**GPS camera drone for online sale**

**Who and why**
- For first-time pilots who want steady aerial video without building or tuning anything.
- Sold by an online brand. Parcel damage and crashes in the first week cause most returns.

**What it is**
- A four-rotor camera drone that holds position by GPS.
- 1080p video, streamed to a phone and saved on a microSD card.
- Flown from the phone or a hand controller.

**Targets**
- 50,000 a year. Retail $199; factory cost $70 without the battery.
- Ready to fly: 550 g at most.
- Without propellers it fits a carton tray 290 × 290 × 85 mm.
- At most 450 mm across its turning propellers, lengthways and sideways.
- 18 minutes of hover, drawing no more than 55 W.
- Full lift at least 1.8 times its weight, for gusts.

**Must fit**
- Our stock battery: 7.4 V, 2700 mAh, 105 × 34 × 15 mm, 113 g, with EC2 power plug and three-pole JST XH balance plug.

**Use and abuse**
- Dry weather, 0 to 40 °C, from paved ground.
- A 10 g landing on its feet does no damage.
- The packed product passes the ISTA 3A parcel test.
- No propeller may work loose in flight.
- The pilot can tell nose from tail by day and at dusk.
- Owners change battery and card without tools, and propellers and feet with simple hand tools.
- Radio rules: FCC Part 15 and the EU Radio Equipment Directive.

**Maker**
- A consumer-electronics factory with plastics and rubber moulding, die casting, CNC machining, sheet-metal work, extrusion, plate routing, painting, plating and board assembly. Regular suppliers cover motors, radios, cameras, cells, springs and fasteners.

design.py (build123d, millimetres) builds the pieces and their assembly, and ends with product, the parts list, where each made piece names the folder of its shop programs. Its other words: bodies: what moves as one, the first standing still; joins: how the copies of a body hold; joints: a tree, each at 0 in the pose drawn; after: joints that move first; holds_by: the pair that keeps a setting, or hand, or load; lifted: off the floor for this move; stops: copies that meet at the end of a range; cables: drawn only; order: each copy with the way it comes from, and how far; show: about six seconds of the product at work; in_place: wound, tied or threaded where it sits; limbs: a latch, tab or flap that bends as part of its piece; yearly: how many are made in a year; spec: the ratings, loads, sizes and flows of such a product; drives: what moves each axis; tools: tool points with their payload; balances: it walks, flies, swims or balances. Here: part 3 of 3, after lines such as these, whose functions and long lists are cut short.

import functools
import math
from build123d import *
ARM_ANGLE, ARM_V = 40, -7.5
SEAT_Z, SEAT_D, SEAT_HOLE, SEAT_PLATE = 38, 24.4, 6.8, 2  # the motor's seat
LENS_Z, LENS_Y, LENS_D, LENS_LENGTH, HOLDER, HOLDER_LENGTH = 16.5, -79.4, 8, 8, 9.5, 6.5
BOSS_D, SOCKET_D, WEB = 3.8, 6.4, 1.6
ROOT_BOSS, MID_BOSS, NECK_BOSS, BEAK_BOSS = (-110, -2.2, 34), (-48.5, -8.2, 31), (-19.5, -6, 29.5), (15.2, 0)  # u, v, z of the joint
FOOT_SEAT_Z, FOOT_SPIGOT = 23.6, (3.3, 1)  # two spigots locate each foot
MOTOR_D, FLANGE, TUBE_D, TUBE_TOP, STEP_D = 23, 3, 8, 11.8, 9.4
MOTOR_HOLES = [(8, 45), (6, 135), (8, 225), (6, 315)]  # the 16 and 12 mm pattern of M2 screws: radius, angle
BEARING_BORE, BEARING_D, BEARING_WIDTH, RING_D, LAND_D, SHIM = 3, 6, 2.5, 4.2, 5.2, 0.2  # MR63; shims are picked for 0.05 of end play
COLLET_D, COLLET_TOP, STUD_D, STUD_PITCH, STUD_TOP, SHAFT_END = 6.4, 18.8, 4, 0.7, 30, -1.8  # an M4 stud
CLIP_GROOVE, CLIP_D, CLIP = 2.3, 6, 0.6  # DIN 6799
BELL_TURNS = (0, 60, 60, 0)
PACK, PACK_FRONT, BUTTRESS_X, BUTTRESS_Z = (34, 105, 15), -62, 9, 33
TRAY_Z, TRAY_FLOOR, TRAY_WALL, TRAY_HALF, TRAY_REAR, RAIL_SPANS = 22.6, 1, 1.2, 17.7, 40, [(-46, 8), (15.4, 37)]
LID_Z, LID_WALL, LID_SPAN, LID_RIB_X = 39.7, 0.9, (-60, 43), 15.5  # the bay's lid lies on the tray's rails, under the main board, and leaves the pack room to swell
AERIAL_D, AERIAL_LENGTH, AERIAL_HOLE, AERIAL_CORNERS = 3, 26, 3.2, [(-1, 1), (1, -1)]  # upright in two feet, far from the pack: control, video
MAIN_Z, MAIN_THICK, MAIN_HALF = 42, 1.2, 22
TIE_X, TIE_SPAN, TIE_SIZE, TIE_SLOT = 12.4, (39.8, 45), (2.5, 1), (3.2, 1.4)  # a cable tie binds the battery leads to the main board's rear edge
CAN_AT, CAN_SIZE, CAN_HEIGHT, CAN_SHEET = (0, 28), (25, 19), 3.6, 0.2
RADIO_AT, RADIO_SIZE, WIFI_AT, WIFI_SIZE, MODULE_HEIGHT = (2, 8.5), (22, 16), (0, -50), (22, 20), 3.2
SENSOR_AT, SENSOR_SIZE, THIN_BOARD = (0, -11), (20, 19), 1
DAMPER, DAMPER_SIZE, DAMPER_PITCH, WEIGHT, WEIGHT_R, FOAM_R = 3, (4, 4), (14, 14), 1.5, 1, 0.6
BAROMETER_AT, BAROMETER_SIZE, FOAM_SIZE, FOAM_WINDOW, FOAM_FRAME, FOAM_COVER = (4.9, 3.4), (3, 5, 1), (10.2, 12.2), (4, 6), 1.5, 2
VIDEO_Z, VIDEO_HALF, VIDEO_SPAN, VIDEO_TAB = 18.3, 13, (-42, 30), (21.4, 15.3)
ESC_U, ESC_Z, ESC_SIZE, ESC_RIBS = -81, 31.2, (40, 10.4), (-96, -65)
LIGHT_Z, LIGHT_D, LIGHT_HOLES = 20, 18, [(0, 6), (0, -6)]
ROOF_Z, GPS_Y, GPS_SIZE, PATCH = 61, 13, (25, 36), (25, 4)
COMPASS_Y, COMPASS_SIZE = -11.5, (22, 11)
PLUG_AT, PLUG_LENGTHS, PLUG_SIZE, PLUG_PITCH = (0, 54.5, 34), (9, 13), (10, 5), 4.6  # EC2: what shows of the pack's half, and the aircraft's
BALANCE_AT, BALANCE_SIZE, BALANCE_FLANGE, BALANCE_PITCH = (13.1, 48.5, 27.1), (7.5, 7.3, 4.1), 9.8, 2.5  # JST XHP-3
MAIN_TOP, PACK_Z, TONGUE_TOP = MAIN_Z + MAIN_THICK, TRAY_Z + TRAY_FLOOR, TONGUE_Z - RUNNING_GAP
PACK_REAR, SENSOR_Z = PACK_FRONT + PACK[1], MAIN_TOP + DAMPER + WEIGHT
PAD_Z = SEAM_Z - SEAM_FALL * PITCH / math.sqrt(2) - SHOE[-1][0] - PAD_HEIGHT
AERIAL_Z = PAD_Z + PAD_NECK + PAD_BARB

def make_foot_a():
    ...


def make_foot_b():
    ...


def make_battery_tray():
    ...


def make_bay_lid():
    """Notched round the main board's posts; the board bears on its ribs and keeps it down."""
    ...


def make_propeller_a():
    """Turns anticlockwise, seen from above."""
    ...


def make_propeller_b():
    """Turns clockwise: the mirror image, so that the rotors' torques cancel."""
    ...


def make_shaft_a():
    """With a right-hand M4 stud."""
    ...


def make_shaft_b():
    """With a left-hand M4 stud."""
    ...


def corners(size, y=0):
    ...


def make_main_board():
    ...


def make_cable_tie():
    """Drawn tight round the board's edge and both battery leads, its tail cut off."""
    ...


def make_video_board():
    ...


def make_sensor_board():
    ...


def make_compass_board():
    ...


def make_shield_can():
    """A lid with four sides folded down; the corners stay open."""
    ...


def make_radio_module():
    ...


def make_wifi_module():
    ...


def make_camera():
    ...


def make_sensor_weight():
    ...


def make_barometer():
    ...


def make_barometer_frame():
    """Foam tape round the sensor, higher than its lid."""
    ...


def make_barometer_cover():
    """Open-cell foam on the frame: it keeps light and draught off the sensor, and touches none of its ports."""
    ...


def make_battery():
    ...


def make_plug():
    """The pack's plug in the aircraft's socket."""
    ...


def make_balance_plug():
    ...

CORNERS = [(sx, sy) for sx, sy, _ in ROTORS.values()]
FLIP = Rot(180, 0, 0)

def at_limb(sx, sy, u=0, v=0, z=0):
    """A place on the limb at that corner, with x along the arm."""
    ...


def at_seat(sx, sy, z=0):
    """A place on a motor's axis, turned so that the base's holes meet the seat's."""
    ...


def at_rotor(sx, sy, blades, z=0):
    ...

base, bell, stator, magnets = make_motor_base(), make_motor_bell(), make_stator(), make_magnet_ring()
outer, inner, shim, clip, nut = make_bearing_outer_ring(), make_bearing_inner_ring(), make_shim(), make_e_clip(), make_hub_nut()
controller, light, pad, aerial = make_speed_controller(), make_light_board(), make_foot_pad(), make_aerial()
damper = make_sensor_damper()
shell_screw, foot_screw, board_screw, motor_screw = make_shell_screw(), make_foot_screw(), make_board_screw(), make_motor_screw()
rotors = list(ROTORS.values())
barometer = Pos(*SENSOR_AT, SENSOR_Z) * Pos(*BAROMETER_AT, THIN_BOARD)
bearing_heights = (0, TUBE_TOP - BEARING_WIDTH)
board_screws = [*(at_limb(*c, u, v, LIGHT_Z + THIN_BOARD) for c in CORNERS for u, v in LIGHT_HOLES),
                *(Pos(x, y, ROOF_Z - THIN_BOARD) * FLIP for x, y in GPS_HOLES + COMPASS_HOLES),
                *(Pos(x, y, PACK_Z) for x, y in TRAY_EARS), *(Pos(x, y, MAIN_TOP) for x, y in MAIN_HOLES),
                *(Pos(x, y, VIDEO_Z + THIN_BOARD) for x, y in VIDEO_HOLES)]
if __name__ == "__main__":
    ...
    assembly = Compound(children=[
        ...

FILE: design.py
        Location((0, COMPASS_Y, ROOF_Z - THIN_BOARD)) * make_compass_board(),  # Compass board-1
        Location((0, LENS_Y, LENS_Z)) * make_camera(),  # Camera-1
        Location((0, 0, VIDEO_Z)) * make_video_board(),  # Video board-1
        Location((0, 0, TRAY_Z)) * make_battery_tray(),  # Battery tray-1
        Location((0, 0, LID_Z)) * make_bay_lid(),  # Bay lid-1
        *[at_limb(*c, z=AERIAL_Z) * aerial for c in AERIAL_CORNERS],  # Aerial
        Location((0, PACK_FRONT, PACK_Z)) * make_battery(),  # Battery-1
        Location(PLUG_AT) * make_plug(),  # Plug-1
        Location(BALANCE_AT, (-90, 0, -90)) * make_balance_plug(),  # Balance plug-1
        Location((0, 0, MAIN_Z)) * make_main_board(),  # Main board-1
        Location((TIE_X, 0, MAIN_Z)) * make_cable_tie(),  # Cable tie-1
        Location((*CAN_AT, MAIN_TOP)) * make_shield_can(),  # Shield can-1
        Location((*RADIO_AT, MAIN_TOP), (0, 0, 180)) * make_radio_module(),  # Radio module-1
        Location((*WIFI_AT, MAIN_TOP)) * make_wifi_module(),  # Wifi module-1
        *[Location((x, y, MAIN_TOP)) * damper for x, y in corners(DAMPER_PITCH, SENSOR_AT[1])],  # Sensor damper
        Location((*SENSOR_AT, SENSOR_Z - WEIGHT)) * make_sensor_weight(),  # Sensor weight-1
        Location((*SENSOR_AT, SENSOR_Z)) * make_sensor_board(),  # Sensor board-1
        barometer * make_barometer(),  # Barometer-1
        barometer * make_barometer_frame(),  # Barometer frame-1
        barometer * Pos(0, 0, FOAM_FRAME) * make_barometer_cover(),  # Barometer cover-1
        *[at_limb(*c, ESC_U, ARM_V, ESC_Z) * controller for c in CORNERS],  # Speed controller
        *[at_limb(*c) * make_foot_a() for c in CORNERS[:2]],  # Foot A
        *[at_limb(*c) * make_foot_b() for c in CORNERS[2:]],  # Foot B
        *[at_limb(*c, z=PAD_Z) * pad for c in CORNERS],  # Foot pad
        *[at_limb(*c, z=LIGHT_Z + THIN_BOARD) * FLIP * light for c in CORNERS],  # Light board
        *[at_seat(*c) * base for c in CORNERS],  # Motor base
        *[at_seat(*c) * stator for c in CORNERS],  # Stator
        *[at_seat(*c, z) * outer for z in bearing_heights for c in CORNERS],  # Bearing outer ring
        *[at_seat(*c, z) * inner for z in bearing_heights for c in CORNERS],  # Bearing inner ring
        *[at_seat(*c, z) * shim for z in (-SHIM, TUBE_TOP) for c in CORNERS],  # Shim
        *[at_limb(*c, z=SEAT_Z - SHIM - CLIP) * clip for c in CORNERS],  # E-clip
        *[at_rotor(*r) * magnets for r in rotors],  # Magnet ring
        *[at_rotor(sx, sy, turn) * bell for (sx, sy), turn in zip(CORNERS, BELL_TURNS)],  # Motor bell
        *[at_rotor(*r) * make_shaft_a() for r in rotors[:2]],  # Shaft A
        *[at_rotor(*r) * make_shaft_b() for r in rotors[2:]],  # Shaft B
        *[at_rotor(*r, COLLET_TOP) * make_propeller_a() for r in rotors[:2]],  # Propeller A
        *[at_rotor(*r, COLLET_TOP) * make_propeller_b() for r in rotors[2:]],  # Propeller B
        *[at_rotor(*r, COLLET_TOP) * nut for r in rotors[:2]],  # Hub nut A
        *[at_rotor(*r, COLLET_TOP) * nut for r in rotors[2:]],  # Hub nut B
        *[at_seat(*c, -SEAT_PLATE) * Rot(0, 0, a) * Pos(r, 0) * FLIP * motor_screw for c in CORNERS for r, a in MOTOR_HOLES],  # Motor screw
        *[at_limb(*c, u, v, z - WEB) * FLIP * shell_screw for c in CORNERS for u, v, z in (ROOT_BOSS, MID_BOSS)],  # Shell screw
        *[at_limb(*c, u, v, FOOT_SEAT_Z) * FLIP * foot_screw for c in CORNERS for u, v in (NECK_BOSS[:2], BEAK_BOSS)],  # Foot screw
        *[place * board_screw for place in board_screws],  # Board screw
    ])
